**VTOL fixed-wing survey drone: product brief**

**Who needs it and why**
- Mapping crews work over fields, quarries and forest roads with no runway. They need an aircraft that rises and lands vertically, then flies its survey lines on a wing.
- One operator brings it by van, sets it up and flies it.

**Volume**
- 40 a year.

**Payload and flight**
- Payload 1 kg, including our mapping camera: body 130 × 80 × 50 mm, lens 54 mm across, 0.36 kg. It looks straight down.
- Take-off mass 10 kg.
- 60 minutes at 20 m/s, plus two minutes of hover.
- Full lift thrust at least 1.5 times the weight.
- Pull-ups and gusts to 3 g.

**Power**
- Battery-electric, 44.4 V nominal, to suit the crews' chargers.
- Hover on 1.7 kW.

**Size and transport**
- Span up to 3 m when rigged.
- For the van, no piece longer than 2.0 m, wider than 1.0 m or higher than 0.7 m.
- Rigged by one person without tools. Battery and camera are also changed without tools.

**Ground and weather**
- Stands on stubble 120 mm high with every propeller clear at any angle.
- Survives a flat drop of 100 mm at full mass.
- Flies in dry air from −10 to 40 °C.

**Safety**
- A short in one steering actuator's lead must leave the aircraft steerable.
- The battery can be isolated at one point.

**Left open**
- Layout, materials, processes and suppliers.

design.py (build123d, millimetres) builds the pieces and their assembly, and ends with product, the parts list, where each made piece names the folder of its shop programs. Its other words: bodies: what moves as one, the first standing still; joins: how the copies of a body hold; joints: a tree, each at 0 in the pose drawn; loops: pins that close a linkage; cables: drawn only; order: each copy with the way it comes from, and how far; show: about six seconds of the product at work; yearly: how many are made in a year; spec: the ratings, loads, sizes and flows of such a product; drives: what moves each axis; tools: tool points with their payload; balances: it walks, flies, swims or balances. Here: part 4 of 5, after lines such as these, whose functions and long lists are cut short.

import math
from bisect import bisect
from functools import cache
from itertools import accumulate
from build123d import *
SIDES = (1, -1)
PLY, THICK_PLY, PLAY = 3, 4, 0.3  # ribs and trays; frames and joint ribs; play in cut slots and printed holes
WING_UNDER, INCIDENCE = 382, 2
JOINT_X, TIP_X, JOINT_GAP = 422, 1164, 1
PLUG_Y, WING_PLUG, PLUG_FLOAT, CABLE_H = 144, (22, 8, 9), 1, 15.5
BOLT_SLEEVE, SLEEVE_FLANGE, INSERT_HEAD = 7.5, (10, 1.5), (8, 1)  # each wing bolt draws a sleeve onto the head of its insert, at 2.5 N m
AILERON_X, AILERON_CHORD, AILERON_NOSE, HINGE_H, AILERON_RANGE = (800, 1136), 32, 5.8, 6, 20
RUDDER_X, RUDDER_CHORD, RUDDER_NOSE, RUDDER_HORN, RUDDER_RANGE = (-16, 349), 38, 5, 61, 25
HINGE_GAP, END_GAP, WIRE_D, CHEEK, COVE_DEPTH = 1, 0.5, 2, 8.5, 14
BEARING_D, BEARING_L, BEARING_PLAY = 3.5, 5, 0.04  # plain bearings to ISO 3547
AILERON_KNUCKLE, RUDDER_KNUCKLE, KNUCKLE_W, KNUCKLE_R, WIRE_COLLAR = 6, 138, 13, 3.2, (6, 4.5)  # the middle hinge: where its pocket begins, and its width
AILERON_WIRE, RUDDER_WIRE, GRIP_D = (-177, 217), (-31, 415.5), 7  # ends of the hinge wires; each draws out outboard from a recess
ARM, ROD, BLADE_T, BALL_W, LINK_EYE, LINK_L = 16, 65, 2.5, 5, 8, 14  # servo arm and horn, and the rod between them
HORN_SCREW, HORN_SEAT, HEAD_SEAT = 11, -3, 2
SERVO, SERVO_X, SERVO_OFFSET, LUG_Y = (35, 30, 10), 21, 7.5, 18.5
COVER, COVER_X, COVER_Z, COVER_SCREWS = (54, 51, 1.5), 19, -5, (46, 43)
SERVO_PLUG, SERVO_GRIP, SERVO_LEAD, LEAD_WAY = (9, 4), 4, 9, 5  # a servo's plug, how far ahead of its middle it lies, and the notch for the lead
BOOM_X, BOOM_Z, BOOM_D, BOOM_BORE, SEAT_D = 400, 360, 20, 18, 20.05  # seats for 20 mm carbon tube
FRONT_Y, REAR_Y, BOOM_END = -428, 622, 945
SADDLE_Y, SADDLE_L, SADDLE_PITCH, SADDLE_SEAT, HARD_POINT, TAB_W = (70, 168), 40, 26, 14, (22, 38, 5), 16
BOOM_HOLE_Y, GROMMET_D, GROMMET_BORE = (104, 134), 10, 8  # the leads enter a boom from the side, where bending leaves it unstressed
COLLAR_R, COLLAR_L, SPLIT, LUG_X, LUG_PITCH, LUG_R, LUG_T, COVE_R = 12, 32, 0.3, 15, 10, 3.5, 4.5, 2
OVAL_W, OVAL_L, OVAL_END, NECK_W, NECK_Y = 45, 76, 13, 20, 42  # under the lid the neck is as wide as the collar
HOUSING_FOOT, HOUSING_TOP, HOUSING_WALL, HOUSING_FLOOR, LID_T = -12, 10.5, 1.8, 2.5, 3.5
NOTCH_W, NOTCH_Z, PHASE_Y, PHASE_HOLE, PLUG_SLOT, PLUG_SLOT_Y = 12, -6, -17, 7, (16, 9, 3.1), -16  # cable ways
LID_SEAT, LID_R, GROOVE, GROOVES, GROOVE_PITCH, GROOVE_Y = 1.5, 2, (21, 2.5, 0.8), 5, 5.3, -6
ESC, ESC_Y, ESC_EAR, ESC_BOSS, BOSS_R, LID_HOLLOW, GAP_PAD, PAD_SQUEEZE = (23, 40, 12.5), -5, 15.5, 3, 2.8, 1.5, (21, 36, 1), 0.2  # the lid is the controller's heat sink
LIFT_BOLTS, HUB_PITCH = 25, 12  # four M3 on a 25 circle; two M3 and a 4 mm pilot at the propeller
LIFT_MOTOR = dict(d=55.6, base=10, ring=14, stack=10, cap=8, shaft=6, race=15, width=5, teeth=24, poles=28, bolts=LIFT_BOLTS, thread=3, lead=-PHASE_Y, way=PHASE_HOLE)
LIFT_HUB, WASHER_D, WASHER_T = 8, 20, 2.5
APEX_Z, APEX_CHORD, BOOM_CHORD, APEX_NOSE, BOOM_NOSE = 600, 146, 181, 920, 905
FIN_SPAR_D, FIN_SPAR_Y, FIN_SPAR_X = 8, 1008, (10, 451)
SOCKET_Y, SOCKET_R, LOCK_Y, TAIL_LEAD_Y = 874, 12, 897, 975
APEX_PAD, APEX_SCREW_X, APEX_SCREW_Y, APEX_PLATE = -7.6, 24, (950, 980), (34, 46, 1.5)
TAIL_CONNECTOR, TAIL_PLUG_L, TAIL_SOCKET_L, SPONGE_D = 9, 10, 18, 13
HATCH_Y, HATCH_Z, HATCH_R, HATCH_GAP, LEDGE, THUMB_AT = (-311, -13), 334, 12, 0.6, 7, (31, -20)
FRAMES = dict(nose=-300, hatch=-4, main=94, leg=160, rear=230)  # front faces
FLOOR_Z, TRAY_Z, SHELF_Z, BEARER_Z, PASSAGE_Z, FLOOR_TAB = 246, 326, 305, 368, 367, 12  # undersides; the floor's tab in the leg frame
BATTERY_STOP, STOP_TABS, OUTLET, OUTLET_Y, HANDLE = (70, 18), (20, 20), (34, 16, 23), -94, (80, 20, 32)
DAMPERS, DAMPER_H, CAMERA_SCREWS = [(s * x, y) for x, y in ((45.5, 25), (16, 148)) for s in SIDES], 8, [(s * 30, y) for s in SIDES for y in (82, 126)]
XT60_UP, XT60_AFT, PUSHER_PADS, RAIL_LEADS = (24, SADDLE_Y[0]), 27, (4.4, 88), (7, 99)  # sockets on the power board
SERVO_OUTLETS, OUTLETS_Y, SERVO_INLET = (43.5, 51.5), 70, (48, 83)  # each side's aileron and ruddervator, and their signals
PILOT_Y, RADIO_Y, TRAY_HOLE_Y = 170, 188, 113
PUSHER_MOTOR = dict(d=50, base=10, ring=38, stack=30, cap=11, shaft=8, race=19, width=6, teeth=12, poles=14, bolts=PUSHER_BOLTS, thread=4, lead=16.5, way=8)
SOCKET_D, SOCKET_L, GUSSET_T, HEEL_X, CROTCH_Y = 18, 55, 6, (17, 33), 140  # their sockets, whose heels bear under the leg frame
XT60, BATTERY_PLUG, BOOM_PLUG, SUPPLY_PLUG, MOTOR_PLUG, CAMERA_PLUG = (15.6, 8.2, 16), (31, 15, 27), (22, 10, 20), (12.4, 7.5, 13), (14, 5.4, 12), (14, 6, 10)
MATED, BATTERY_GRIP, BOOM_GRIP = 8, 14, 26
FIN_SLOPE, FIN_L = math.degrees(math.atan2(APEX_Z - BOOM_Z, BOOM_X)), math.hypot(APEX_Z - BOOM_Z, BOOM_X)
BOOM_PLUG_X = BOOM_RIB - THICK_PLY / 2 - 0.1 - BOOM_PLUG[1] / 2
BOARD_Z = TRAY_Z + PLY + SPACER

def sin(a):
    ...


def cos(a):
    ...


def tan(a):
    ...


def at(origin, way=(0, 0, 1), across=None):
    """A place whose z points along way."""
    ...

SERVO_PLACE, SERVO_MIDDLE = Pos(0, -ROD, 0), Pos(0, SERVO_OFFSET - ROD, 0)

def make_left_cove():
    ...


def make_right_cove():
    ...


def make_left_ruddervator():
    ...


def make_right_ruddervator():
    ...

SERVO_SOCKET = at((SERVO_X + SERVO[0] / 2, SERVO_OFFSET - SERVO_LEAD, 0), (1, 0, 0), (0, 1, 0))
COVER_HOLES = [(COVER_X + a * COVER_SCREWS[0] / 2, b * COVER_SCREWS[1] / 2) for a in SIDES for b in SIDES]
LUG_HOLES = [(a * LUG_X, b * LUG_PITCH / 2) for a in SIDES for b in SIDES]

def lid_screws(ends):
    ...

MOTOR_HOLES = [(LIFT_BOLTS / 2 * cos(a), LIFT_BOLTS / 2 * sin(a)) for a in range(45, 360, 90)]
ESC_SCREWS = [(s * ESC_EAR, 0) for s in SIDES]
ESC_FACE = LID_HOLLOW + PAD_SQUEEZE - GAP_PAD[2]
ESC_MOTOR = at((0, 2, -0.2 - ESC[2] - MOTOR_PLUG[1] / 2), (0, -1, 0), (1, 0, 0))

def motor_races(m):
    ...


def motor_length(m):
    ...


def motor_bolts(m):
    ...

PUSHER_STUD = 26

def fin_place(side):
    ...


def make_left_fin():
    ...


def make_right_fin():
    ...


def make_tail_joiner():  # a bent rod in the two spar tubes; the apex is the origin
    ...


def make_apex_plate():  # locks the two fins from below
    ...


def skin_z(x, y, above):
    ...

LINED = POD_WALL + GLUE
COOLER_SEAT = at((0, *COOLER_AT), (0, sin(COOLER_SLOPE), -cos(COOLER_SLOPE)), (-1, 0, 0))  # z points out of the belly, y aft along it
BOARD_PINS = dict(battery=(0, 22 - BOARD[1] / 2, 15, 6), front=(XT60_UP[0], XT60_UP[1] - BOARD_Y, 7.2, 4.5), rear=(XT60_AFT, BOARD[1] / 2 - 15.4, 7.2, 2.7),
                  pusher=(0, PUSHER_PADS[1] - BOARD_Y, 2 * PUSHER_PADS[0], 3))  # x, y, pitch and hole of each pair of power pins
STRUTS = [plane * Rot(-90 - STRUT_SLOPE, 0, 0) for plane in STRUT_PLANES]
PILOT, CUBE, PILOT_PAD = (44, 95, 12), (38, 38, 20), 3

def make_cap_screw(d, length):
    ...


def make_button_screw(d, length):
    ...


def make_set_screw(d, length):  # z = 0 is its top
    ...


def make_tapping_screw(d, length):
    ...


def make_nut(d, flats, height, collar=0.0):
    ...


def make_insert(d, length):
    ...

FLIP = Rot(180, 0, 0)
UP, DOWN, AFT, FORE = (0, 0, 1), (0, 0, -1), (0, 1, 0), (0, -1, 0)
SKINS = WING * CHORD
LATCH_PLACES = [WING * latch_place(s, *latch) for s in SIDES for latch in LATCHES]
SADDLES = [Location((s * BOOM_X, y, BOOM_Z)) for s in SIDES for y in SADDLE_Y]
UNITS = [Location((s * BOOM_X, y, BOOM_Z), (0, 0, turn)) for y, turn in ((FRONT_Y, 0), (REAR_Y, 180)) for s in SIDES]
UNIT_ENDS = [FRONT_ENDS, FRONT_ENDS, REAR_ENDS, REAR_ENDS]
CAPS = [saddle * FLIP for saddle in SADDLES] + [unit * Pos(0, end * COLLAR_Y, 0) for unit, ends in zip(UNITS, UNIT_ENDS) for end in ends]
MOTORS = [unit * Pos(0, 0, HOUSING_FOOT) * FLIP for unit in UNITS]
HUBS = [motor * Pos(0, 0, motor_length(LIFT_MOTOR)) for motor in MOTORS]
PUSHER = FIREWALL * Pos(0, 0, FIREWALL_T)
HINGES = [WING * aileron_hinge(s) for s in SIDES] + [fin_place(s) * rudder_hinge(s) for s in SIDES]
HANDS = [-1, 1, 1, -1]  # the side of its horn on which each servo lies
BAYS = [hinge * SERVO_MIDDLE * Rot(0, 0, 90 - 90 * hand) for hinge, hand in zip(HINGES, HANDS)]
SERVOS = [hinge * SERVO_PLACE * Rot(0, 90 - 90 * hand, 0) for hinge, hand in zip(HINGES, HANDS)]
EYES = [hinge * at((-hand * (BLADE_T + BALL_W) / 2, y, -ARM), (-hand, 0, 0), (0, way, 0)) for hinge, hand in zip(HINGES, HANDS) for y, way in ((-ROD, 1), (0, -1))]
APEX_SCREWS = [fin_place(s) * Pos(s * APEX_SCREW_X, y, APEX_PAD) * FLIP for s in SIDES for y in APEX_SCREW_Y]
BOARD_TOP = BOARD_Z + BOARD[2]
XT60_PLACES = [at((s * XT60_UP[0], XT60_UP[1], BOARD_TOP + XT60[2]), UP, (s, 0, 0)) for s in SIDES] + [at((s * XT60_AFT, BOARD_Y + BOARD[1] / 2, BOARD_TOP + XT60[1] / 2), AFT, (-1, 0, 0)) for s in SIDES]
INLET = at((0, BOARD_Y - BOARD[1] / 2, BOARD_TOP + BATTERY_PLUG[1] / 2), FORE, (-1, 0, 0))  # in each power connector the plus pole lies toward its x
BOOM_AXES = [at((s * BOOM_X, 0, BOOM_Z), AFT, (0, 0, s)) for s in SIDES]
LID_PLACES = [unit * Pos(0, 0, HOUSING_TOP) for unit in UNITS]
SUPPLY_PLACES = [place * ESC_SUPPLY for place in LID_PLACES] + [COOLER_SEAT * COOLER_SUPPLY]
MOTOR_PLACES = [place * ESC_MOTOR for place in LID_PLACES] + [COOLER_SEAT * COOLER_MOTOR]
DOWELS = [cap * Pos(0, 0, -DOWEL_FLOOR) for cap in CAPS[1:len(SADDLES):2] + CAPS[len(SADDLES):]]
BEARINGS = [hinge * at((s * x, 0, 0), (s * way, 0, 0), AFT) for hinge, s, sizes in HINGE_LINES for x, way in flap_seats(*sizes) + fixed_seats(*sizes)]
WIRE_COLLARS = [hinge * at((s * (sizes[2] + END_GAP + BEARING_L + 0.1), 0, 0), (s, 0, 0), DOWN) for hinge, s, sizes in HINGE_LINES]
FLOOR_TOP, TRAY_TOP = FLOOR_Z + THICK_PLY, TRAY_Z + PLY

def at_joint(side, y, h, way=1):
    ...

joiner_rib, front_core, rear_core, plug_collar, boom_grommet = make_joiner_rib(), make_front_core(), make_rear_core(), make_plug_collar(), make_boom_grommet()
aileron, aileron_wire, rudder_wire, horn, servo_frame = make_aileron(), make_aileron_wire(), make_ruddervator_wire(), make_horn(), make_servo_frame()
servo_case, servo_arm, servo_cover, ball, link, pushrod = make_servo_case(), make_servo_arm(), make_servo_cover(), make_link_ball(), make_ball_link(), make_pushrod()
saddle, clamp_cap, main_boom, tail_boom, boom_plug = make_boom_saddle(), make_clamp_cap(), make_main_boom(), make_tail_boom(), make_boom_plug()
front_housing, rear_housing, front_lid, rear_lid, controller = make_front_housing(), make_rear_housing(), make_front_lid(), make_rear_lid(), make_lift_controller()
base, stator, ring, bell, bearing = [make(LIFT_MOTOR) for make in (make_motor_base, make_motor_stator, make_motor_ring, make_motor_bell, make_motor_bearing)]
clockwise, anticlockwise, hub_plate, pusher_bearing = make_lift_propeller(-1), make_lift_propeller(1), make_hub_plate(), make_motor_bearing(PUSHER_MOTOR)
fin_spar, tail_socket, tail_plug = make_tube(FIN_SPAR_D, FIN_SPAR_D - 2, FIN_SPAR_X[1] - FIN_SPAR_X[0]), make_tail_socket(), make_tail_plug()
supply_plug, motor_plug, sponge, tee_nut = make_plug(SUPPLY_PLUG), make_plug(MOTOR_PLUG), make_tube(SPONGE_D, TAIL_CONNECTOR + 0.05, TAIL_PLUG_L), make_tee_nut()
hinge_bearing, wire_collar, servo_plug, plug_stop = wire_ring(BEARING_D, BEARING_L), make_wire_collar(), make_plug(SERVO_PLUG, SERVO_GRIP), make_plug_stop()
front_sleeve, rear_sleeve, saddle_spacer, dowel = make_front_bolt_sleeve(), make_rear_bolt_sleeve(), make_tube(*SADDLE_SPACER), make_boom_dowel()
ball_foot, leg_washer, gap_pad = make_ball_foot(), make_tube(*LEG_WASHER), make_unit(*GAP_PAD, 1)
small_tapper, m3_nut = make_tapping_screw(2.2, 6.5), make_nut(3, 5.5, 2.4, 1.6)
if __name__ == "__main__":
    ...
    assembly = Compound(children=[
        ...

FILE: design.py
        *[at_joint(s, PLUG_Y, CABLE_H) * plug_collar for s in SIDES],  # Plug collar
        *[at_joint(s, PLUG_Y, CABLE_H, -1) * Pos(0, 0, -THICK_PLY) * plug_stop for s in SIDES],  # Plug stop
        HINGES[0] * make_left_cove(),  # Left cove-1
        HINGES[1] * make_right_cove(),  # Right cove-1
        *[hinge * aileron for hinge in HINGES[:2]],  # Aileron
        *[hinge * at((s * AILERON_WIRE[0], 0, 0), (s, 0, 0)) * aileron_wire for hinge, s in zip(HINGES[:2], SIDES)],  # Aileron wire
        *[place * hinge_bearing for place in BEARINGS],  # Hinge bearing
        *[place * wire_collar for place in WIRE_COLLARS],  # Wire collar
        *[place * at((WIRE_D / 2 + 2, 0, WIRE_COLLAR[1] / 2), (1, 0, 0)) * make_set_screw(2, 2) for place in WIRE_COLLARS],  # Collar screw
        *[bay * servo_frame for bay in BAYS[:2]],  # Servo frame
        *[bay * servo_cover for bay in BAYS],  # Servo cover
        *[bay * Pos(x, y, COVER_Z - COVER[2]) * FLIP * small_tapper for bay in BAYS for x, y in COVER_HOLES],  # Cover screw
        *[place * servo_case for place in SERVOS],  # Servo case
        *[place * SERVO_SOCKET * servo_plug for place in SERVOS],  # Servo plug
        *[hinge * SERVO_PLACE * Rot(0, 0, 90 - 90 * hand) * servo_arm for hinge, hand in zip(HINGES, HANDS)],  # Servo arm
        *[bay * Pos(SERVO_X, s * LUG_Y, 1) * small_tapper for bay in BAYS for s in SIDES],  # Servo screw
        *[hinge * horn for hinge in HINGES],  # Horn
        *[hinge * Pos(0, HORN_SCREW, HEAD_SEAT) * make_tapping_screw(2.2, 13) for hinge in HINGES],  # Horn screw
        *[eye * ball for eye in EYES],  # Link ball
        *[eye * link for eye in EYES],  # Ball link
        *[eye * Pos(0, 0, BALL_W / 2) * make_cap_screw(2, 10) for eye in EYES],  # Link screw
        *[eye * Pos(0, 0, -BALL_W / 2 - BLADE_T) * FLIP * make_nut(2, 4, 1.6) for eye in EYES],  # Link nut
        *[eye * at((LINK_EYE, 0, 0), (1, 0, 0)) * pushrod for eye in EYES[::2]],  # Pushrod
        *[eye * at((LINK_L, 0, 0), (1, 0, 0), (0, 1, 0)) * make_nut(2, 4, 1.6) for eye in EYES],  # Lock nut
        *[place * saddle for place in SADDLES],  # Boom saddle
        *[place * Pos(0, k * SADDLE_PITCH / 2, SADDLE_SEAT) * FLIP * make_button_screw(4, 20) for place in SADDLES for k in SIDES],  # Saddle screw
        *[place * dowel for place in DOWELS],  # Boom dowel
        *[place * clamp_cap for place in CAPS],  # Clamp cap
        *[place * Pos(x, y, SPLIT + LUG_T) * make_cap_screw(2.5, 10) for place in CAPS for x, y in LUG_HOLES],  # Clamp screw
        *[axis * Pos(0, 0, FRONT_Y + NECK_Y) * main_boom for axis in BOOM_AXES],  # Main boom
        *[axis * Pos(0, 0, y) * boom_grommet for axis in BOOM_AXES for y in BOOM_HOLE_Y],  # Boom grommet
        *[at((s * BOOM_X, REAR_Y + NECK_Y, BOOM_Z), AFT, UP) * tail_boom for s in SIDES],  # Tail boom
        *[at((s * BOOM_X, BOOM_END, BOOM_Z), AFT, UP) * boom_plug for s in SIDES],  # Boom plug
        *[at((s * BOOM_X, BOOM_END, BOOM_Z), AFT, UP) * tail_socket for s in SIDES],  # Tail socket
        *[unit * front_housing for unit in UNITS[:2]],  # Front housing
        *[unit * rear_housing for unit in UNITS[2:]],  # Rear housing
        *[place * front_lid for place in LID_PLACES[:2]],  # Front lid
        *[place * rear_lid for place in LID_PLACES[2:]],  # Rear lid
        *[unit * Pos(x, y, HOUSING_TOP + LID_SEAT) * make_cap_screw(2, 6) for unit, ends in zip(UNITS, UNIT_ENDS) for x, y in lid_screws(ends)],  # Lid screw
        *[place * controller for place in LID_PLACES],  # Lift controller
        *[place * Pos(0, ESC_Y, ESC_FACE) * gap_pad for place in LID_PLACES],  # Thermal pad
        *[place * Pos(x, y, -ESC_BOSS - 1.5) * FLIP * make_cap_screw(2, 5) for place in LID_PLACES for x, y in ESC_SCREWS],  # Controller screw
        *[unit * Pos(x, y, HOUSING_FOOT + HOUSING_FLOOR) * make_button_screw(3, 8) for unit in UNITS for x, y in MOTOR_HOLES],  # Motor screw
        *[motor * base for motor in MOTORS],  # Lift motor base
        *[motor * stator for motor in MOTORS],  # Lift stator
        *[motor * Pos(0, 0, z) * bearing for motor in MOTORS for z in motor_races(LIFT_MOTOR)],  # Lift bearing
        *[motor * ring for motor in MOTORS],  # Lift magnet ring
        *[motor * bell for motor in MOTORS],  # Lift bell
        *[HUBS[k] * clockwise for k in (0, 3)],  # Clockwise propeller
        *[HUBS[k] * anticlockwise for k in (1, 2)],  # Anticlockwise propeller
        *[hub * Pos(0, 0, LIFT_HUB) * hub_plate for hub in HUBS],  # Hub plate
        *[hub * Pos(0, s * HUB_PITCH / 2, LIFT_HUB + WASHER_T) * make_button_screw(3, 16) for hub in HUBS for s in SIDES],  # Hub screw
        fin_place(1) * make_left_fin(),  # Left fin-1
        fin_place(-1) * make_right_fin(),  # Right fin-1
        *[fin_place(s) * at((s * FIN_SPAR_X[0], FIN_SPAR_Y, 0), (s, 0, 0)) * fin_spar for s in SIDES],  # Fin spar
        HINGES[2] * make_left_ruddervator(),  # Left ruddervator-1
        HINGES[3] * make_right_ruddervator(),  # Right ruddervator-1
        *[hinge * at((s * RUDDER_WIRE[0], 0, 0), (s, 0, 0)) * rudder_wire for hinge, s in zip(HINGES[2:], SIDES)],  # Ruddervator wire
        *[at((s * BOOM_X, BOOM_END, BOOM_Z), FORE, UP) * tail_plug for s in SIDES],  # Tail plug
        *[at((s * BOOM_X, BOOM_END, BOOM_Z), AFT, UP) * sponge for s in SIDES],  # Plug sleeve
        Location((0, FIN_SPAR_Y, APEX_Z)) * make_tail_joiner(),  # Tail joiner-1
        Location((0, sum(APEX_SCREW_Y) / 2, APEX_Z)) * make_apex_plate(),  # Apex plate-1
        *[place * make_insert(3, 4) for place in APEX_SCREWS],  # Apex insert
        *[place * Pos(0, 0, APEX_PLATE[2]) * make_button_screw(3, 6) for place in APEX_SCREWS],  # Apex screw
        *[Location((s * BOOM_X, LOCK_Y, BOOM_Z + SOCKET_R - 0.5)) * make_button_screw(3, 8) for s in SIDES],  # Tail lock screw
    ])


# ---------------------------------------------------------------- the product
def n(piece, *numbers):
    return [f"{piece}-{k}" for k in numbers or (1,)]


def batch(piece, count, k=0):
    """The k-th lot of count copies."""
    return n(piece, *range(k * count + 1, (k + 1) * count + 1))


def spot(place, *point):
    return [round(v, 3) for v in (place * Pos(*point or (0, 0, 0))).position]


def way(place, *direction):
    return [round(v, 6) for v in (place * Pos(*direction)).position - place.position]


def made(material, finish, *pieces):
    return {piece: {"folder": piece.lower().replace(" ", "_"), "material": material, "finish": finish} for piece in pieces}


def standard(name, *pieces, finish="blackened steel"):
    return {piece: {"bought": name, "finish": finish} for piece in pieces}


def unit(name, finish, grams, material=None, threads=()):
    return {"bought": name, "finish": finish, "grams": grams, **({"material": material} if material else {}), **({"threads": list(threads)} if threads else {})}


def thread(d, start, end, male=False):
    return {"male": male, "d": d, "pitch": {2: 0.4, 3: 0.5, 4: 0.7, 5: 0.8, 6: 0.75, 8: 1.25}[d], "from": list(start), "to": list(end)}


def motor_threads(m):
    return [thread(m["thread"], (x, y, 0), (x, y, m["base"] - 2.5)) for x, y in motor_bolts(m)]


WHITE, BLACK, ANODISED, CARBON, PLASTIC = "#eef0ee paint", "#1e1e20 paint", "black anodised", "#232426 plastic", "black plastic"
LIFT_NAME, PUSHER_NAME = "brushless outrunner motor 5010, 220 rpm/V, 44 V 1400 W", "brushless outrunner motor 4130, 175 rpm/V, 44 V 1500 W"
SERVO_NAME, LINK_NAME = "digital wing servo 30 x 10 x 35, 7.4 V, 0.8 N m, metal gears", "ball link M2"
BELL_TOP, STUD_FOOT = motor_length(LIFT_MOTOR), motor_length(PUSHER_MOTOR)

pieces = {
    **made("ASA", WHITE, "Left pod half", "Right pod half", "Centre upper skin", "Centre lower skin", "Left upper skin", "Left lower skin", "Right upper skin", "Right lower skin"),
    **made("PA12", WHITE, "Hatch", "Cowl", "Left winglet", "Right winglet", "Aileron", "Left fin", "Right fin", "Left ruddervator", "Right ruddervator", "Servo cover", "Front leg pad", "Rear leg pad", "Pitot boss"),
    **made("PA12", "white plastic", "Hatch rim", "Left cove", "Right cove", "Servo frame", "Nose strap", "Keel strap", "Controller frame"),
    **made("PA12", PLASTIC, "Front bearer", "Rear bearer", "Tray lug", "Plug stop", "Front leg beam", "Rear leg beam", "Front bolt block", "Rear bolt block", "Horn", "Motor mount", "Camera sled"),

    **made("plywood", "plywood", "Nose frame", "Hatch frame", "Main frame", "Leg frame", "Rear frame", "Floor", "Nose shelf", "Camera tray", "Avionics tray", "Centre rib", "Boom rib", "Joint rib", "Root rib",
           "Joiner rib", "Centre web", "Outer web", "Battery stop"),
    **made("foam", "#d8cfae foam", "Front core", "Rear core", "Middle front core", "Middle rear core", "Middle edge core", "Left front core", "Left rear core", "Right front core", "Right rear core"),
    **made("aluminium 7075-T6", ANODISED, "Boom saddle", "Clamp cap", "Front housing", "Rear housing"),
    **made("aluminium 7075-T6", BLACK, "Front leg"),
    **made("aluminium 6061-T6", ANODISED, "Firewall", "Hub plate", "Front lid", "Rear lid"),
    **made("aluminium 6061-T6", "aluminium", "Hard point", "Latch plate", "Boom plug", "Front bolt sleeve", "Rear bolt sleeve"),
    **made("aluminium 5052-H32", "aluminium", "Apex plate"),
    **made("stainless steel 304", "stainless steel", "Aileron wire", "Ruddervator wire", "Pushrod", "Tail joiner"),
    **made("stainless steel 316", "stainless steel", "Locating pin", "Boom dowel"),
    **made("phosphor bronze", "bronze", "Pin bush"),
    **made("rubber EPDM", "black rubber", "Foot"),
    **made("foam", "black foam", "Battery pad", "Autopilot pad", "Plug collar"),
    **made("FR4", "green", "Power board"),
    **standard("INSERT M3x4", "Hatch insert", "Mount insert", "Firewall insert", "Controller insert", "Apex insert", finish="brass"), **standard("INSERT M4x8", "Leg insert", finish="brass"),
    **standard("ISO4762 M2x5", "Controller screw"), **standard("ISO4762 M2x6", "Lid screw"), **standard("ISO4762 M2x10", "Link screw"), **standard("ISO4762 M2.5x10", "Clamp screw"), **standard("ISO4762 M3x8", "Firewall screw"),
    **standard("ISO4762 M5x35", "Front wing bolt"), **standard("ISO4762 M5x20", "Rear wing bolt"),
    **standard("ISO7380 M2.5x6", "Latch screw", "Keeper screw", finish="stainless steel"), **standard("ISO7380 M3x6", "Apex screw", "Pusher controller screw", finish="stainless steel"),
    **standard("ISO7380 M3x8", "Camera screw", "Motor screw", "Tail lock screw", "Mount screw", finish="stainless steel"),
    **standard("ISO4026 M2x2", "Collar screw", finish="stainless steel"),
    **standard("ISO7380 M3x16", "Hub screw", "Board screw"),
    **standard("ISO7380 M4x10", "Pusher screw"), **standard("ISO7380 M4x20", "Saddle screw"), **standard("ISO7380 M4x30", "Leg screw"), **standard("ISO7089 M4", "Leg washer"),
    **standard("TAPPING 2.2x6.5", "Cover screw", "Servo screw", "Pitot screw", finish="stainless steel"), **standard("TAPPING 2.2x13", "Horn screw"), **standard("TAPPING 2.9x9.5", "Tray screw"),
    **standard("ISO4032 M2", "Link nut", "Lock nut"), **standard("ISO10511 M3", "Board nut"), **standard("ISO7040 M8", "Propeller nut"), **standard("ISO7089 M8", "Propeller washer"),
    "Thumb screw": unit("knurled nylon thumb screw M3 x 10, with collar", "white plastic", 0.6, "PA6", [thread(3, (0, 0, 0), (0, 0, -10), True)]),
    "Retaining washer": unit("nylon retaining washer for M3", "white plastic", 0.02, "PA6"),
    "Sled screw": unit("knurled aluminium thumb screw M4 x 8, with collar", ANODISED, 3, "aluminium 6061-T6", [thread(4, (0, 0, 0), (0, 0, -8), True)]),
    "Wing insert": unit("headed heat-set insert M5 x 9", "brass", 1, "brass C360", [thread(5, (0, 0, INSERT_HEAD[1]), (0, 0, -9))]),
    "Saddle spacer": unit("aluminium spacer 8 x 4.3 x 7", "aluminium", 0.7, "aluminium 6061-T6"),
    "Saddle seal": unit("self-adhesive closed-cell foam tape 3 x 1.5, 720 long", "#d9dad8 foam", 1, "foam"),
    "Thermal pad": unit("silicone thermal gap pad 21 x 36 x 1, 3 W/m K, self-adhesive on one side", "grey rubber", 2, "silicone"),
    "Rear leg": unit("pultruded glass fibre rod 10 x 352, cut and chamfered to order", PLASTIC, 54, "GFRP"),
    "Ball foot": unit("rubber ball foot 26 for a 10 mm rod", "black rubber", 9, "rubber EPDM"),
    "Tee nut": unit("pronged tee nut M4", "zinc steel", 1.5, "steel DC01", [thread(4, (0, 0, THICK_PLY - 0.3), (0, 0, -1))]),
    "Hinge bearing": unit("bronze-backed PTFE plain bearing 2 x 3.5 x 5, ISO 3547", "bronze", 0.25, "phosphor bronze"),
    "Wire collar": unit("shaft collar 2 x 6 x 4.5", "brass", 0.9, "brass C360", [thread(2, (WIRE_COLLAR[0] / 2, 0, WIRE_COLLAR[1] / 2), (WIRE_D / 2, 0, WIRE_COLLAR[1] / 2))]),
    "Lens window": unit("clear filter glass 55 x 1.5", "clear", 9, "glass"),
    "Boom grommet": unit("rubber edge grommet for a 10 mm hole, bore 8", "black rubber", 0.2, "rubber EPDM"), "Grommet": unit("rubber grommet for a 10 mm hole, bore 8", "black rubber", 0.3, "rubber EPDM"),
    "Plug sleeve": unit("sponge rubber tube 13 x 9 x 10", "black foam", 0.2, "foam"),
    "Board spacer": unit("nylon spacer 6 x 3.2 x 5", PLASTIC, 0.1, "PA6"),
    "Main boom": unit("carbon fibre tube 20 x 18 x 966, cut and drilled to order", CARBON, 89, "carbon fibre"), "Tail boom": unit("carbon fibre tube 20 x 18 x 281, cut and drilled to order", CARBON, 26, "carbon fibre"),
    "Spar sleeve": unit("carbon fibre tube 24 x 20 x 844, wound at 45 degrees, cut and chamfered to order", CARBON, 180, "carbon fibre"), "Wing joiner": unit("ground carbon fibre tube 19.9 x 18 x 484, cut and chamfered to order", CARBON, 43, "carbon fibre"),
    "Fin spar": unit("carbon fibre tube 8 x 6 x 441", CARBON, 15, "carbon fibre"),
    "Centre spar cap": unit("carbon fibre strip 8 x 1 x 835", CARBON, 10, "carbon fibre"), "Outer spar cap": unit("carbon fibre strip 8 x 1 x 721", CARBON, 9, "carbon fibre"),
    "Draw latch": unit("miniature over-centre draw latch with spring bail", "stainless steel", 7, "stainless steel 304"), "Latch keeper": unit("keeper for a miniature draw latch", "stainless steel", 2, "stainless steel 304"),
    "Lift motor base": unit(LIFT_NAME, "aluminium", 38, threads=motor_threads(LIFT_MOTOR)), "Lift stator": unit(LIFT_NAME, "copper", 100), "Lift bearing": unit(LIFT_NAME, "steel", 4),
    "Lift magnet ring": unit(LIFT_NAME, BLACK, 38),
    "Lift bell": unit(LIFT_NAME, "aluminium", 31, threads=[thread(3, (0, s * HUB_PITCH / 2, BELL_TOP), (0, s * HUB_PITCH / 2, BELL_TOP - LIFT_MOTOR["cap"] + 2)) for s in SIDES]),
    "Pusher motor base": unit(PUSHER_NAME, BLACK, 42, threads=motor_threads(PUSHER_MOTOR)), "Pusher stator": unit(PUSHER_NAME, "copper", 185), "Pusher bearing": unit(PUSHER_NAME, "steel", 7),
    "Pusher magnet ring": unit(PUSHER_NAME, BLACK, 92),
    "Pusher bell": unit(PUSHER_NAME, BLACK, 52, threads=[thread(8, (0, 0, STUD_FOOT + PUSHER_STUD), (0, 0, STUD_FOOT + 10), True)]),
    "Clockwise propeller": unit("carbon propeller 17 x 5.8, clockwise", "#48494a plastic", 27, "carbon fibre"), "Anticlockwise propeller": unit("carbon propeller 17 x 5.8, anticlockwise", "#48494a plastic", 27, "carbon fibre"),
    "Pusher propeller": unit("composite propeller 16 x 10", "#555554 plastic", 48, "carbon fibre"),
    "Lift controller": unit("brushless speed controller 60 V 40 A, potted, with input capacitors and heat spreader", "#3a3b40 paint", 32),
    "Pusher controller": unit("brushless speed controller 60 V 40 A, potted, with input capacitors and flanged heat sink", "#3a3b40 paint", 70),
    "Servo case": unit(SERVO_NAME, "#8c1c1c paint", 26), "Servo arm": unit(SERVO_NAME, "aluminium", 2),
    "Link ball": unit(LINK_NAME, "brass", 0.3), "Ball link": unit(LINK_NAME, PLASTIC, 0.3, threads=[thread(2, (LINK_L, 0, 0), (LINK_EYE - 1.5, 0, 0))]),
    "Battery": unit("lithium battery pack 12S 44.4 V 14 Ah with protection board, 200 A fuse, thermistor and lifting loop", "#27477a plastic", 3300),
    "Battery strap": {**unit("hook-and-loop strap 20 x 450", "black fabric", 8, "fabric"), "flexible": True},
    "Camera": unit("mapping camera 130 x 80 x 50, 24 MP, 7.4 V 4 W, with lens", PLASTIC, 360, threads=[thread(3, (x, y, 0), (x, y, 7)) for x, y in CAMERA_SCREWS]),
    "Camera damper": unit("hollow silicone damping ball 12 x 8, 30 Shore A, 1.8 N/mm", "black rubber", 0.5, "silicone"),
    "Autopilot": unit("autopilot with carrier board, inertial units and barometer, 5 V 3 W", "#e8701c plastic", 75),
    "Satellite receiver": unit("satellite receiver with compass, 5 V 0.5 W", PLASTIC, 33), "Telemetry radio": unit("telemetry radio 868 MHz with antenna, 5 V 4 W", "#2a5c3a plastic", 22),
    "Control receiver": unit("radio control receiver 2.4 GHz, 5 V 0.5 W", PLASTIC, 6), "Airspeed sensor": unit("differential pressure airspeed sensor, 5 V", PLASTIC, 5),
    "Pitot tube": unit("angled pitot-static tube 4 mm, with flange and two hose barbs", "aluminium", 5),
    "Arming switch": unit("miniature toggle switch 28 V 3 A", PLASTIC, 4, threads=[thread(6, (0, 0, 3), (0, 0, -LINED), True)]),
    "Switch boot": unit("sealing boot with nut for a toggle switch", "black rubber", 1, threads=[thread(6, (0, 0, 0), (0, 0, 3.1))]),
    "Battery socket": unit("board connector with 10 mm contacts, 250 A", PLASTIC, 28), "Battery plug": unit("anti-spark plug with 10 mm contacts, 250 A", PLASTIC, 26),
    "Boom lead socket": unit("angled socket, two power contacts 45 A and six signal contacts", PLASTIC, 5), "Boom lead plug": unit("latching angled plug, two power contacts 45 A and six signal contacts", PLASTIC, 6),
    "Controller plug": unit("latching plug, two power contacts 45 A and two signal contacts", PLASTIC, 2), "Motor plug": unit("latching three-pole plug 45 A", PLASTIC, 2.5),
    "Camera plug": unit("latching angled ten-pole plug", PLASTIC, 1), "Servo plug": unit("latching three-pole plug 3 A", PLASTIC, 0.3),
    "Feed socket": unit("XT60 board connector 60 A", "yellow plastic", 4), "Feed plug": unit("XT60 plug 60 A", "yellow plastic", 3),
    "Wing socket": unit("six-pole blind-mate socket", "green plastic", 3), "Wing plug": unit("six-pole blind-mate plug with flange", "green plastic", 3),
    "Tail socket": unit("keyed three-pole blind-mate socket 9 mm, 5 A", PLASTIC, 2), "Tail plug": unit("keyed three-pole blind-mate plug 9 mm, 5 A", PLASTIC, 2),
}

pieces["Cowl"]["inside"] = BLACK

NAMES = ("Left", "Right")
ROTORS = ["front left rotor", "front right rotor", "rear left rotor", "rear right rotor"]
PROPELLERS = ["Clockwise propeller-1", "Anticlockwise propeller-1", "Anticlockwise propeller-2", "Clockwise propeller-2"]
SPINS = [1, -1, -1, 1]
SURFACES = ["left aileron", "right aileron", "left ruddervator", "right ruddervator"]
FLAPS = ["Aileron-1", "Aileron-2", "Left ruddervator-1", "Right ruddervator-1"]
RANGES = [AILERON_RANGE] * 2 + [RUDDER_RANGE] * 2
HOUSINGS, LIDS = n("Front housing", 1, 2) + n("Rear housing", 1, 2), n("Front lid", 1, 2) + n("Rear lid", 1, 2)
HALVES, POD_FRAMES = ["Left pod half-1", "Right pod half-1"], ["Nose frame-1", "Hatch frame-1", "Main frame-1", "Leg frame-1", "Rear frame-1"]
WIRES, CONTROLLERS = batch("Aileron wire", 2) + batch("Ruddervator wire", 2), batch("Lift controller", 4) + ["Pusher controller-1"]
CENTRE_SKINS, INNER_RIBS = ["Centre lower skin-1", "Centre upper skin-1"], batch("Centre rib", 2) + batch("Boom rib", 2)
INNER_CORES = batch("Front core", 2) + batch("Rear core", 2) + ["Middle front core-1", "Middle rear core-1", "Middle edge core-1"]

bodies = {"airframe": HALVES, "pusher": ["Pusher bell-1", "Pusher magnet ring-1", "Pusher propeller-1", "Propeller washer-1", "Propeller nut-1"]}
joints = [{"name": "pusher", "type": "hinge", "on": "airframe", "moves": "pusher", "at": spot(PUSHER, 0, 0, 25), "axis": list(FORE)}]
drives = [{"joint": "pusher", "by": ["Pusher stator-1", "Pusher magnet ring-1"], "rated": 1.1, "peak": 1.5, "speed": 48000}]  # 0.055 N m/A: 20 and 28 A
loops = []
for k, rotor in enumerate(ROTORS):
    bodies[rotor] = n("Lift bell", k + 1) + n("Lift magnet ring", k + 1) + [PROPELLERS[k]] + n("Hub plate", k + 1) + batch("Hub screw", 2, k)
    joints.append({"name": rotor, "type": "hinge", "on": "airframe", "moves": rotor, "at": spot(MOTORS[k], 0, 0, 13), "axis": [0, 0, -SPINS[k]]})
    drives.append({"joint": rotor, "by": n("Lift stator", k + 1) + n("Lift magnet ring", k + 1), "rated": 0.8, "peak": 1.3, "speed": 48000})  # 0.043 N m/A: 18 and 30 A
for k, flap in enumerate(SURFACES):
    axis, arm, push = way(HINGES[k], 1, 0, 0), f"{flap} servo", f"{flap} rod"
    pivot = lambda number: n("Link ball", number) + n("Link screw", number) + n("Link nut", number)
    bodies[flap] = [FLAPS[k]] + n("Horn", k + 1) + n("Horn screw", k + 1) + pivot(2 * k + 2) + batch("Hinge bearing", 3, 2 * k)
    bodies[arm] = n("Servo arm", k + 1) + pivot(2 * k + 1)
    bodies[push] = n("Pushrod", k + 1) + batch("Ball link", 2, k) + batch("Lock nut", 2, k)
    joints += [{"name": flap, "type": "hinge", "on": "airframe", "moves": flap, "at": spot(HINGES[k]), "axis": axis, "range": [-RANGES[k], RANGES[k]]},
               {"name": arm, "type": "hinge", "on": "airframe", "moves": arm, "at": spot(HINGES[k], HANDS[k] * 6, -ROD, 0), "axis": axis},
               {"name": push, "type": "hinge", "on": arm, "moves": push, "at": spot(EYES[2 * k]), "axis": axis}]  # the rod's ends are balls that swing in one plane
    loops.append({"between": [push, flap], "at": spot(EYES[2 * k + 1]), "axis": axis})
    drives.append({"joint": flap, "by": n("Servo case", k + 1) + n("Servo arm", k + 1), "rated": 0.5, "peak": 0.8, "speed": 400})


def each(these, those, how="glue"):
    return [[a, b, how] for a in these for b in those]


def paired(these, those, how="glue"):
    return [[a, b, how] for a, b in zip(these, those)]


# "glue" is epoxy paste; under radios, sensors, foam and thermal pads and the saddle seal it is tape that peels off
# "press": the inserts are knurled and set with heat, the tee nuts pronged; grommets grip by their rubber, and plugs by their sprung contacts and latches
# "tie": the straps close by hook and loop. Screws and plain nuts in metal threads are set with medium thread locker
# The outer panels slide on and are held by the draw latches, and the hatch and tail come off by their screws; all count as airframe
joins = [
    *each(HALVES[:1], HALVES[1:]),
    *each(HALVES, POD_FRAMES + ["Hatch rim-1", "Nose strap-1", "Keel strap-1", "Controller frame-1", "Motor mount-1", "Cowl-1", "Front bearer-1", "Rear bearer-1", "Front leg beam-1", "Rear leg beam-1", "Saddle seal-1"]),
    *each(["Floor-1"], POD_FRAMES[:4] + ["Front leg beam-1", "Rear leg beam-1", "Battery pad-1", "Battery stop-1", "Control receiver-1", "Airspeed sensor-1"]),
    *each(["Main frame-1"], ["Front bearer-1", "Rear leg beam-1"] + batch("Tray lug", 2)), *each(["Nose shelf-1"], ["Nose frame-1", "Satellite receiver-1"]),
    ["Rear frame-1", "Rear bearer-1", "glue"], ["Leg frame-1", "Rear leg beam-1", "glue"], ["Pitot boss-1", HALVES[1], "glue"], ["Keel strap-1", "Lens window-1", "glue"], ["Motor mount-1", "Cowl-1", "glue"],
    ["Firewall-1", "Grommet-1", "press"], *each(["Floor-1"], batch("Tee nut", 2), "press"), *each(["Controller frame-1"], batch("Controller insert", 4), "press"),
    *each(["Hatch rim-1"], n("Hatch insert"), "press"), *each(["Motor mount-1"], batch("Mount insert", 4) + batch("Firewall insert", 4), "press"),
    *each(["Front bearer-1"], n("Wing insert", 1, 2), "press"), *each(["Rear bearer-1"], n("Wing insert", 3, 4), "press"),
    *each(["Front leg beam-1"], batch("Leg insert", 8), "press"), *each(["Rear leg beam-1"], batch("Leg insert", 4, 2), "press"),
    *each(["Front leg-1"], batch("Foot", 2)), *each(["Rear leg pad-1"], batch("Rear leg", 2)), *paired(batch("Rear leg", 2), batch("Ball foot", 2)),
    *each(["Camera sled-1", "Camera tray-1"], batch("Camera damper", 4), "snap"),
    *each(batch("Battery strap", 2), ["Battery-1", "Floor-1"], "tie"), *each(["Autopilot pad-1"], ["Autopilot-1", "Avionics tray-1"]), ["Avionics tray-1", "Telemetry radio-1", "glue"],
    *each(["Power board-1"], ["Battery socket-1"] + batch("Feed socket", 4), "solder"),
    *paired(["Battery socket-1", "Camera-1"] + batch("Feed socket", 4) + batch("Boom lead socket", 4), ["Battery plug-1", "Camera plug-1"] + batch("Feed plug", 4) + batch("Boom lead plug", 4), "press"),
    *paired(CONTROLLERS * 2 + batch("Servo case", 4), batch("Controller plug", 5) + batch("Motor plug", 5) + batch("Servo plug", 4), "press"),
    *paired(n("Boom saddle", 2, 4) + HOUSINGS[:2] + HOUSINGS[2:3] * 2 + HOUSINGS[3:] * 2, batch("Boom dowel", 8)),
    *paired(LIDS, batch("Thermal pad", 4)), *each(["Front bolt block-1"], batch("Front bolt sleeve", 2)), *each(["Rear bolt block-1"], batch("Rear bolt sleeve", 2)),
    *each(CENTRE_SKINS[:1], CENTRE_SKINS[1:]), *paired(sorted(batch("Hard point", 4) * 2), batch("Saddle spacer", 8)),
    *each(CENTRE_SKINS, INNER_RIBS + INNER_CORES + batch("Joint rib", 2) + ["Front bolt block-1", "Rear bolt block-1"]),
    *each(["Centre web-1"], INNER_RIBS + batch("Centre spar cap", 2)), *paired(CENTRE_SKINS, batch("Centre spar cap", 2)),
    *each(["Spar sleeve-1"], INNER_RIBS + batch("Joint rib", 2)), *each(CENTRE_SKINS[1:], batch("Latch plate", 4)),
    *each(n("Centre rib", 1, 2), ["Front bolt block-1", "Rear bolt block-1"]), *each(["Centre web-1"], batch("Joint rib", 2)), ["Tail joiner-1", "Fin spar-1", "glue"],
]
for k, side in enumerate(NAMES):
    one = lambda *kinds: [f"{kind}-{k + 1}" for kind in kinds]
    skins, ribs, fin = [f"{side} lower skin-1", f"{side} upper skin-1"], one("Root rib", "Joiner rib"), [f"{side} fin-1"]
    joins += [
        *each(one("Boom rib", "Joint rib"), batch("Hard point", 2, k)), *each(one("Joint rib"), one("Pin bush", "Wing socket")), *each(one("Boom rib"), batch("Boom lead socket", 2, k)),
        *each(skins[:1], skins[1:] + one("Servo frame")), *each(skins, ribs + [f"{side} {kind}-1" for kind in ("front core", "rear core", "winglet", "cove")]), *each(skins[1:], batch("Latch plate", 2, k + 2)),
        *each(one("Outer web"), ribs + batch("Outer spar cap", 2, k)), *paired(skins, batch("Outer spar cap", 2, k)),
        *each(one("Wing joiner"), ribs), *each(one("Root rib"), one("Locating pin", "Plug collar", "Plug stop")), *each(one("Plug collar"), one("Wing plug")),
        *each(one("Main boom"), batch("Clamp cap", 2, k) + batch("Boom saddle", 2, k) + n("Clamp cap", k + 5, 2 * k + 7) + one("Front housing", "Rear housing"), "clamp"),
        *each(one("Main boom"), batch("Boom grommet", 2, k), "press"),
        *each(one("Tail boom"), n("Clamp cap", 2 * k + 8) + one("Rear housing"), "clamp"), *each(one("Boom plug"), one("Tail boom", "Tail socket")),
        *each(fin, one("Fin spar", "Plug sleeve")), *each(one("Plug sleeve"), one("Tail plug")), *each(fin, batch("Apex insert", 2, k), "press"),
    ]
for k, (flap, carrier) in enumerate(zip(FLAPS, ["Left cove-1", "Right cove-1", "Left fin-1", "Right fin-1"])):
    joins += [*each([flap], batch("Hinge bearing", 3, 2 * k)), *each([carrier], batch("Hinge bearing", 3, 2 * k + 1))]


def put(copies, source=None, travel=40):
    return {"put": copies, **({"from": list(source), "travel": travel} if source else {})}


def group(name, steps, source=None, travel=60, **more):
    return [{"group": name, "steps": steps}, {**put(["@" + name], source, travel), **more}]


def servo_steps(k):
    """Horn, servo and pushrod of one control surface."""
    top, under, beside = way(HINGES[k], 0, 0, 1), way(HINGES[k], 0, 0, -1), way(EYES[2 * k], 0, 0, 1)
    ends = [put(copies, way(EYES[j], -1, 0, 0), 10) for j in (2 * k, 2 * k + 1) for copies in (n("Lock nut", j + 1), n("Ball link", j + 1) + n("Link ball", j + 1))]
    return [put(n("Horn", k + 1), under, 20), put(n("Horn screw", k + 1), top, 20),
            *group(f"{SURFACES[k]} servo", [put(n("Servo cover", k + 1)), put(n("Servo case", k + 1) + n("Servo arm", k + 1), top, 30), put(batch("Servo screw", 2, k), top, 15),
                                            put(n("Servo plug", k + 1), way(SERVOS[k], 1, 0, 0), 12)], under, 30),
            put(batch("Cover screw", 4, k), under, 15), *group(f"{SURFACES[k]} rod", [put(n("Pushrod", k + 1)), *ends], beside, 15),
            put(batch("Link screw", 2, k), beside, 15), put(batch("Link nut", 2, k), [-v for v in beside], 6)]


def cap_steps(*numbers):
    source = DOWN if numbers[0] <= len(SADDLES) else UP
    return [put(n("Clamp cap", *numbers), source, 25), put([screw for j in numbers for screw in batch("Clamp screw", 4, j - 1)], source, 15)]


def plugs_steps(k):
    return [put(n("Controller plug", k + 1), way(SUPPLY_PLACES[k], 0, 0, 1), 10), put(n("Motor plug", k + 1), way(MOTOR_PLACES[k], 0, 0, 1), 10)]


def lift_steps(k):
    first = 2 + sum(map(len, UNIT_ENDS[:k]))
    motor = [f"{kind}-{k + 1}" for kind in ("Lift motor base", "Lift stator", "Lift magnet ring", "Lift bell")] + batch("Lift bearing", 2, k)
    return group(f"{ROTORS[k]} unit", [put([HOUSINGS[k]]), put(n("Boom dowel", *range(first + 1, first + len(UNIT_ENDS[k]) + 1)), UP, 15), put(motor, DOWN), put(batch("Motor screw", 4, k), UP, 30)], DOWN, 40)


def lid_steps(k):
    """The leads are drawn out of the boom and the motor, and plugged in before the lid goes down."""
    first = sum(len(lid_screws(ends)) for ends in UNIT_ENDS[:k])
    return [*group(f"{ROTORS[k]} lid", [put([LIDS[k]]), put(n("Thermal pad", k + 1), DOWN, 10), put(n("Lift controller", k + 1), DOWN, 20), put(batch("Controller screw", 2, k), DOWN, 15), *plugs_steps(k)], UP, 25),
            put(n("Lid screw", *range(first + 1, first + len(lid_screws(UNIT_ENDS[k])) + 1)), UP, 10)]


def bearing_steps(first):
    """Three bearings; the middle one of a flap goes in through the knuckle's pocket."""
    return [{"put": n("Hinge bearing", j + 1), "path": [way(BEARINGS[j], 0, 0, -BEARING_L - 1), *[way(BEARINGS[j], -15, 0, 0)] * (j % 6 == 2)]} for j in range(first, first + 3)]


def hinge_steps(k, out):
    """Bearings, flap and wire follow each other within the epoxy's open time."""
    under = way(HINGES[k], 0, 0, -1)
    return [*bearing_steps(6 * k + 3), *group(SURFACES[k], [put([FLAPS[k]]), *bearing_steps(6 * k)], way(HINGES[k], 0, 1, 0), 50),
            put(n("Wire collar", k + 1), under, 15), put([WIRES[k]], way(HINGES[k], *out), 460), put(n("Collar screw", k + 1), under, 10)]


OVER, UNDER = way(SKINS, 0, 0, 1), way(SKINS, 0, 0, -1)


def panel_steps(k):
    side, out, inward = NAMES[k], (SIDES[k], 0, 0), (-SIDES[k], 0, 0)
    one = lambda *kinds: [f"{kind}-{k + 1}" for kind in kinds]
    return group(f"{side} panel", [
        put(one("Outer web")), put(one("Joiner rib"), DOWN), put(one("Wing joiner"), inward, 300),
        *group(f"{side} root", [put(one("Root rib")), put(one("Locating pin"), out, 20), put(one("Plug collar"), inward, 10), put(one("Wing plug"), out, 15), put(one("Plug stop"), out, 15)], inward, 210),
        put(n("Outer spar cap", 2 * k + 1), DOWN, 10), put(n("Outer spar cap", 2 * k + 2), UP, 10), put([f"{side} lower skin-1"], UNDER), put(one("Servo frame"), UP),
        put([f"{side} front core-1", f"{side} rear core-1"], UP), put([f"{side} cove-1"], UP, 30),
        *group(f"{side} upper skin", [put([f"{side} upper skin-1"]), put(batch("Latch plate", 2, k + 2), DOWN, 30)], OVER, 40),
        put([f"{side} winglet-1"], out, 25), *hinge_steps(k, out), put(batch("Latch keeper", 2, k), UP, 15),
        *[put(batch("Keeper screw", 2, j), way(LATCH_PLACES[j], 0, 0, 1), 12) for j in (2 * k, 2 * k + 1)], *servo_steps(k)], out, 220)


def fin_steps(k):
    side, s = NAMES[k], SIDES[k]
    return [put([f"{side} fin-1"]), put(n("Fin spar", k + 1), way(fin_place(s), -s, 0, 0), 460), put(batch("Apex insert", 2, k), way(fin_place(s), 0, 0, -1), 10),
            *group(f"{side} tail plug", [put(n("Tail plug", k + 1)), put(n("Plug sleeve", k + 1), AFT, 15)], FORE, 90), *hinge_steps(k + 2, (s, 0, 0)), *servo_steps(k + 2)]


def latch_steps(k):
    place = LATCH_PLACES[k]
    return [{"put": n("Draw latch", k + 1), "path": [way(place, 1.5, 0, 0), way(place, 0, 0, 15)]}, put(batch("Latch screw", 2, k), way(place, 0, 0, 1), 15)]


order = [
    put(["Floor-1"]), put(batch("Tee nut", 2), DOWN, 10), put(["Hatch frame-1"], AFT, 180),
    *group("main frame", [put(["Main frame-1"]), put(["Front bearer-1"], FORE, 20), put(n("Wing insert", 1, 2), UP, 15), put(batch("Tray lug", 2), AFT, 20)], AFT, 100),
    put(["Leg frame-1"], AFT, 20), put(["Nose frame-1"], FORE, 20), put(["Nose shelf-1"], AFT, 20), put(["Battery stop-1"], UP, 10),
    *group("front leg beam", [put(["Front leg beam-1"]), put(batch("Leg insert", 8), UP, 20)], DOWN, 30),
    *group("rear leg beam", [put(["Rear leg beam-1"]), put(batch("Leg insert", 4, 2), UP, 20)], DOWN, 30),
    put(["Nose strap-1"], DOWN, 30), *group("keel strap", [put(["Keel strap-1"]), put(["Lens window-1"], UP, 10)], DOWN, 30),
    put(HALVES[:1], (1, 0, 0), 90),
    *group("controller frame", [put(["Controller frame-1"]), put(batch("Controller insert", 4), way(COOLER_SEAT, 0, 0, 1), 15)], (-1, 0, 0), 110),
    *group("rear frame", [put(["Motor mount-1"]), put(batch("Mount insert", 4), FORE, 10), put(batch("Firewall insert", 4), AFT, 10), put(["Rear frame-1"], FORE, 10), put(batch("Mount screw", 4), FORE, 12),
                          put(["Rear bearer-1"], FORE, 20), put(n("Wing insert", 3, 4), UP, 15)], (-1, 0, 0), 90),
    *group("hatch rim", [put(["Hatch rim-1"]), put(n("Hatch insert"), UP, 15)], (-1, 0, 0), 160),
    *group("right pod half", [put(HALVES[1:]), put(["Pitot boss-1"], DOWN, 15), put(["Arming switch-1"], (1, 0, 0), 20), put(["Switch boot-1"], (-1, 0, 0), 10)], (-1, 0, 0), 90),
    put(["Pitot tube-1"], DOWN, 25), put(batch("Pitot screw", 2), DOWN, 10), put(["Cowl-1"], AFT, 30),
    *group("rear legs", [put(["Rear leg pad-1"]), *[put(n(kind, k + 1), way(strut, 0, 0, 1), SOCKET_L + 5) for k, strut in enumerate(STRUTS) for kind in ("Rear leg", "Ball foot")]], DOWN, 20),
    put(["Front leg pad-1"], DOWN, 20), put(["Front leg-1"], DOWN, 20), put(batch("Leg washer", 4), DOWN, 15), put(batch("Leg screw", 12), DOWN, 35), put(batch("Foot", 2), DOWN, 25),
    *group("pusher", [put(["Firewall-1"]), put(["Grommet-1"], FORE, 10), put(["Pusher motor base-1", "Pusher stator-1", "Pusher magnet ring-1", "Pusher bell-1"] + batch("Pusher bearing", 2), AFT, 20), put(batch("Pusher screw", 4), FORE, 15)], AFT, 60),
    put(batch("Firewall screw", 4), AFT, 60),
    *group("avionics", [
        put(["Avionics tray-1"]), put(batch("Board spacer", 4), UP, 10), *group("power board", [put(["Power board-1"]), put(["Battery socket-1"] + batch("Feed socket", 4), UP, 10)], UP, 15),
        put(batch("Board screw", 4), UP, 25), put(batch("Board nut", 4), DOWN, 10), put(n("Feed plug", 3, 4), AFT, 10), put(["Autopilot pad-1"], UP, 10), put(["Autopilot-1"], UP, 20),
        put(["Telemetry radio-1"], DOWN, 20)], path=[[0, -262, 0], [0, 0, 90]]),
    put(batch("Tray screw", 2), UP, 60), put(n("Feed plug", 1, 2), UP, 35),
    *group("pusher controller", [put(CONTROLLERS[4:]), *plugs_steps(4)], way(COOLER_SEAT, 0, 0, 1), 45), put(batch("Pusher controller screw", 4), way(COOLER_SEAT, 0, 0, 1), 15),
    {"put": ["Control receiver-1", "Airspeed sensor-1"], "path": [[0, 0, 25], [0, 70, 0], [0, 0, 130]]}, put(["Satellite receiver-1"], UP, 60), put(["Saddle seal-1"], UP, 20),
    *group("wing", [
        put(["Centre web-1"]), put(INNER_RIBS, DOWN), put(["Spar sleeve-1"], (1, 0, 0), 860), *[put(batch("Hard point", 2, k), (s, 0, 0), 15) for k, s in enumerate(SIDES)],
        *[step for k, s in enumerate(SIDES) for step in group(f"{NAMES[k]} joint rib", [put(n("Joint rib", k + 1)), put(n("Pin bush", k + 1), (s, 0, 0), 15), put(n("Wing socket", k + 1), (s, 0, 0), 15)], (s, 0, 0), 20)],
        put(n("Centre spar cap", 1), DOWN, 10), put(n("Centre spar cap", 2), UP, 10), put(CENTRE_SKINS[:1], UNDER), put(batch("Saddle spacer", 8), DOWN, 10),
        put(["Front bolt block-1", "Rear bolt block-1"], UP), put(batch("Front bolt sleeve", 2) + batch("Rear bolt sleeve", 2), UP), put(INNER_CORES, UP), put(batch("Boom lead socket", 4), UP),
        *group("centre upper skin", [put(CENTRE_SKINS[1:]), put(batch("Latch plate", 4), DOWN, 30)], OVER, 40),
        put(batch("Boom saddle", 4), DOWN, 20), put(batch("Saddle screw", 8), DOWN, 35), put(batch("Boom dowel", 2), DOWN, 20),
        *[step for k, s in enumerate(SIDES) for step in group(f"{NAMES[k]} boom", [put(n("Main boom", k + 1)), put(batch("Boom grommet", 2, k), (-s, 0, 0), 10)], DOWN, 30)],
        *cap_steps(1, 2, 3, 4), put(batch("Boom lead plug", 4), DOWN, 15),
        *[step for k in range(4) for step in lift_steps(k)], *cap_steps(5, 6, 7, 9),
        *[step for k in range(2) for step in group(f"{NAMES[k]} tail boom", [put(n("Tail boom", k + 1)), put(n("Boom plug", k + 1), AFT, 60), put(n("Tail socket", k + 1), AFT, 15)], UP, 30)],
        *cap_steps(8, 10), *[step for k in range(4) for step in lid_steps(k)]], UP, 100),
    put(batch("Front wing bolt", 2) + batch("Rear wing bolt", 2), UP, 50),
    *group("tail", [*fin_steps(0), put(["Tail joiner-1"], way(fin_place(1), -1, 0, 0), 80), *group("right fin", fin_steps(1), way(fin_place(-1), -1, 0, 0), 80), put(["Apex plate-1"], DOWN, 30),
                    *[put(batch("Apex screw", 2, k), way(fin_place(s), 0, 0, -1), 10) for k, s in enumerate(SIDES)]], AFT, 90),
    put(batch("Tail lock screw", 2), UP, 15), *panel_steps(0), *panel_steps(1), *[step for k in range(4) for step in latch_steps(k)],
    put(PROPELLERS, DOWN, 20), put(batch("Hub plate", 4), DOWN, 10), put(batch("Hub screw", 8), DOWN, 20),
    put(["Pusher propeller-1"], AFT), put(["Propeller washer-1"], AFT, 20), put(["Propeller nut-1"], AFT, 20),
    put(["Battery pad-1"], UP, 150),
    *group("camera", [put(["Camera tray-1"]), put(batch("Camera damper", 4), DOWN, 12), put(["Camera-1"], UP), put(batch("Camera screw", 4), DOWN, 12),
                      put(["Camera sled-1"], DOWN, 30)], path=[[0, -6, 0], [0, 0, 2.5], [0, -141, 0], [0, 0, 20], [0, -46, 0], [0, 0, 150]]),
    {"put": batch("Sled screw", 2), "path": [[0, 0, 12], [0, -40, 0], [0, 0, 130]]}, put(["Camera plug-1"], FORE, 40),
    put(["Battery-1"], UP, 150), {"put": batch("Battery strap", 2), "in_place": "threaded"}, {"put": ["Battery plug-1"], "path": [[0, -60, 0], [0, 0, 60]]},
    put(["Retaining washer-1"], UP, 15), {"put": ["Hatch-1"], "turn": {"at": [0, HATCH_Y[0], skin_z(0, HATCH_Y[0], True)], "axis": [1, 0, 0], "angle": 4}, "path": [[0, 11, 4.5], [0, 0, 60]]},
    put(["Thumb screw-1"], UP, 15),
]


def cable(d, colour, corners, bend=3.1):
    """A lead through corners, each rounded to bend diameters."""
    points = [Vector(p) for p in corners]
    heads = [(b - a).normalized() for a, b in zip(points, points[1:])]
    through = [(points[0], heads[0])]
    for point, before, after in zip(points[1:], heads, heads[1:]):
        back_off = max(bend * d * tan(before.get_angle(after) / 2), 2 * d)
        through += [(point - before * back_off, before), (point + after * back_off, after)]
    through.append((points[-1], heads[-1]))
    return {"d": d, "finish": f"{colour} rubber", "through": [["airframe", [round(v, 2) for v in p], [round(v, 4) for v in head]] for p, head in through]}


PILOT_TOP, RUN_Z, LAY = TRAY_TOP + PILOT_PAD + PILOT[2], WING_UNDER + CABLE_H, 1.8
MAIN, FEED, PHASE, RAIL, SIGNAL, SIX_CORE = 8.5, 3.4, 3, 2.5, 2.2, 3.5  # silicone wire of 6, 14, 16 and 18 AWG; sheathed leads with signal, supply and return


def rail_run(x):
    return [(x, RAIL_LEADS[1], BOARD_TOP + 4), (x, RAIL_LEADS[1], 356), (x, PILOT_Y - 44, 356), (x, PILOT_Y - 44, PILOT_TOP)]


def servo_run(s, outlet, lane, y, z):
    """From a servo's outlet on the power board through the main frame, and up into the wing."""
    x = s * SERVO_OUTLETS[outlet]
    return [(x, OUTLETS_Y, BOARD_TOP + 4), (x, OUTLETS_Y, 362), (s * lane, FRAMES["main"] + THICK_PLY, 362), (s * lane, y, 362), (s * lane, y, z)]


def boom_run(s, rear, inside, high):
    """From a boom lead's plug round into the boom; inside is the lead's offset toward the middle of that turn."""
    toward, z = 1 - 2 * rear, BOOM_Z + high
    x, y = s * (BOOM_PLUG_X + inside), BOOM_HOLE_Y[rear] - toward * inside
    lane = s * (BOOM_X + 2.5 - inside)
    return [(x, SADDLE_Y[rear] + toward * BOOM_PLUG[0] / 2, z), (x, y, z), (lane, y, z), (lane, (FRONT_Y, REAR_Y)[rear] + toward * 150, z)]


def into(place, across, aside, straight):
    """The last two corners of a lead that ends in a plug."""
    return [spot(place, across, aside, MATED + straight), spot(place, across, aside, MATED)]


POLES = (("red", 1), ("black", -1))
cables = []

for k, s in enumerate(SIDES):
    for rear, y in enumerate(SADDLE_Y):
        feed, supply, socket_x = XT60_PLACES[k + 2 * rear], SUPPLY_PLACES[k + 2 * rear], s * (BOOM_PLUG_X - BOOM_PLUG[1] / 2)
        for colour, a in POLES:
            x, plug_y, plug_z = spot(feed, a * LAY, 0, MATED)
            y_up = y + a * LAY
            cables += [cable(FEED, colour, [(x, plug_y, plug_z)] * rear + [(x, y_up, plug_z), (x, y_up, RUN_Z + LAY), (socket_x, y_up, RUN_Z + LAY)]),
                       cable(FEED, colour, boom_run(s, rear, 0, a * LAY) + into(supply, a * LAY, 0, 30))]
        lead = [(s * 14, y - LAY, PILOT_TOP)] if rear else [(s * 12, PILOT_Y - 40, PILOT_TOP), (s * 12, PILOT_Y - 40, 361), (s * 12, y - LAY, 361)]
        cables += [cable(SIGNAL, "white", lead + [(*lead[-1][:2], RUN_Z - LAY), (socket_x, y - LAY, RUN_Z - LAY)]),
                   cable(SIGNAL, "white", boom_run(s, rear, -2.4, 0) + into(supply, 0, 2.4 * s * (2 * rear - 1), 30))]
        if rear:
            past = [(s * (BOOM_X - x), REAR_Y + dy, BOOM_Z - 4.3) for x, dy in ((4.4, -80), (4.4, -32), (9, -17), (9, 17), (4.4, 32), (4.4, 100))]
            cables += [cable(SIGNAL, "orange", servo_run(s, 1, 34, y + LAY, RUN_Z - LAY) + [(socket_x, y + LAY, RUN_Z - LAY)]),
                       cable(SIGNAL, "orange", boom_run(s, rear, 2.4, 0) + past + [(s * BOOM_X, 800, BOOM_Z), (s * BOOM_X, BOOM_END - TAIL_SOCKET_L, BOOM_Z)])]
    servo_end = lambda j, more: spot(SERVOS[j] * SERVO_SOCKET, 0, 0, SERVO_GRIP + more)
    inlet = (s * SERVO_INLET[0], SERVO_INLET[1])
    cables += [cable(SIGNAL, "white", [(s * 17, PILOT_Y - 43, PILOT_TOP), (s * 17, PILOT_Y - 43, 353), (*inlet, 353), (*inlet, BOARD_TOP + 4)]),
               cable(SIGNAL, "orange", servo_run(s, 0, 29, PLUG_Y, RUN_Z) + [(s * (JOINT_X - WING_PLUG[2]), PLUG_Y, RUN_Z)]),
               cable(SIGNAL, "orange", [(s * (JOINT_X + WING_PLUG[2]), PLUG_Y, RUN_Z), (s * (AILERON_X[0] + 20), PLUG_Y, RUN_Z), servo_end(k, 30), servo_end(k, 0)]),
               cable(SIGNAL, "orange", [(s * BOOM_X, BOOM_END + TAIL_PLUG_L, BOOM_Z), spot(fin_place(s), s * FIN_L, TAIL_LEAD_Y, 0), spot(fin_place(s), s * 180, TAIL_LEAD_Y, 0), servo_end(k + 2, 28), servo_end(k + 2, 0)])]
for colour, a in POLES:
    x, plug_y, z = spot(INLET, a * BOARD_PINS["battery"][2] / 2, 0, BATTERY_GRIP)
    outlet_y, pad = OUTLET_Y + OUTLET[1] / 2, (a * PUSHER_PADS[0], PUSHER_PADS[1])
    cables += [cable(MAIN, colour, [(x, plug_y, z), (x, outlet_y, z)]),
               cable(FEED, colour, [(*pad, BOARD_Z), (*pad, TRAY_Z - 6)] + into(SUPPLY_PLACES[4], -a * 3, 0, 33.4)),
               cable(RAIL, colour, rail_run(RAIL_LEADS[0] + 2 * a))]
cables.append(cable(SIX_CORE, "grey", rail_run(-RAIL_LEADS[0])))
for turn in (30, 150, 270):
    a, b = 0.6 * PHASE * cos(turn), 0.6 * PHASE * sin(turn)
    z = HOUSING_TOP + ESC_MOTOR.position.Z
    cables += [cable(PHASE, "black", [spot(plug, 2 * a, 0, MATED), spot(place, a, PHASE_Y + b, z), spot(place, a, PHASE_Y + b, HOUSING_FOOT - LIFT_MOTOR["base"] - 0.5)]) for place, plug in zip(UNITS, MOTOR_PLACES)]
    a, b = 0.6 * FEED * cos(turn), 0.6 * FEED * sin(turn)
    cables.append(cable(FEED, "black", into(MOTOR_PLACES[4], -2.2 * a, 0, 45)[::-1] + [spot(PUSHER, a, PUSHER_MOTOR["lead"] + b, z) for z in (-36, PUSHER_MOTOR["base"] + 0.5)]))


def to_autopilot(s, start, z, y):
    """Along the pod's side, past battery and camera, and over the tray's edge."""
    beside = [(s * 59.5, -20, z), (s * 59.5, 14, z)] if start[-1][1] < -100 else []
    return cable(SIGNAL, "grey", [*start, *beside, (s * 51, 60, z), (s * 51, y, z), (s * 51, y, 356), (s * 17, y, 356), (s * 17, y, PILOT_TOP)])
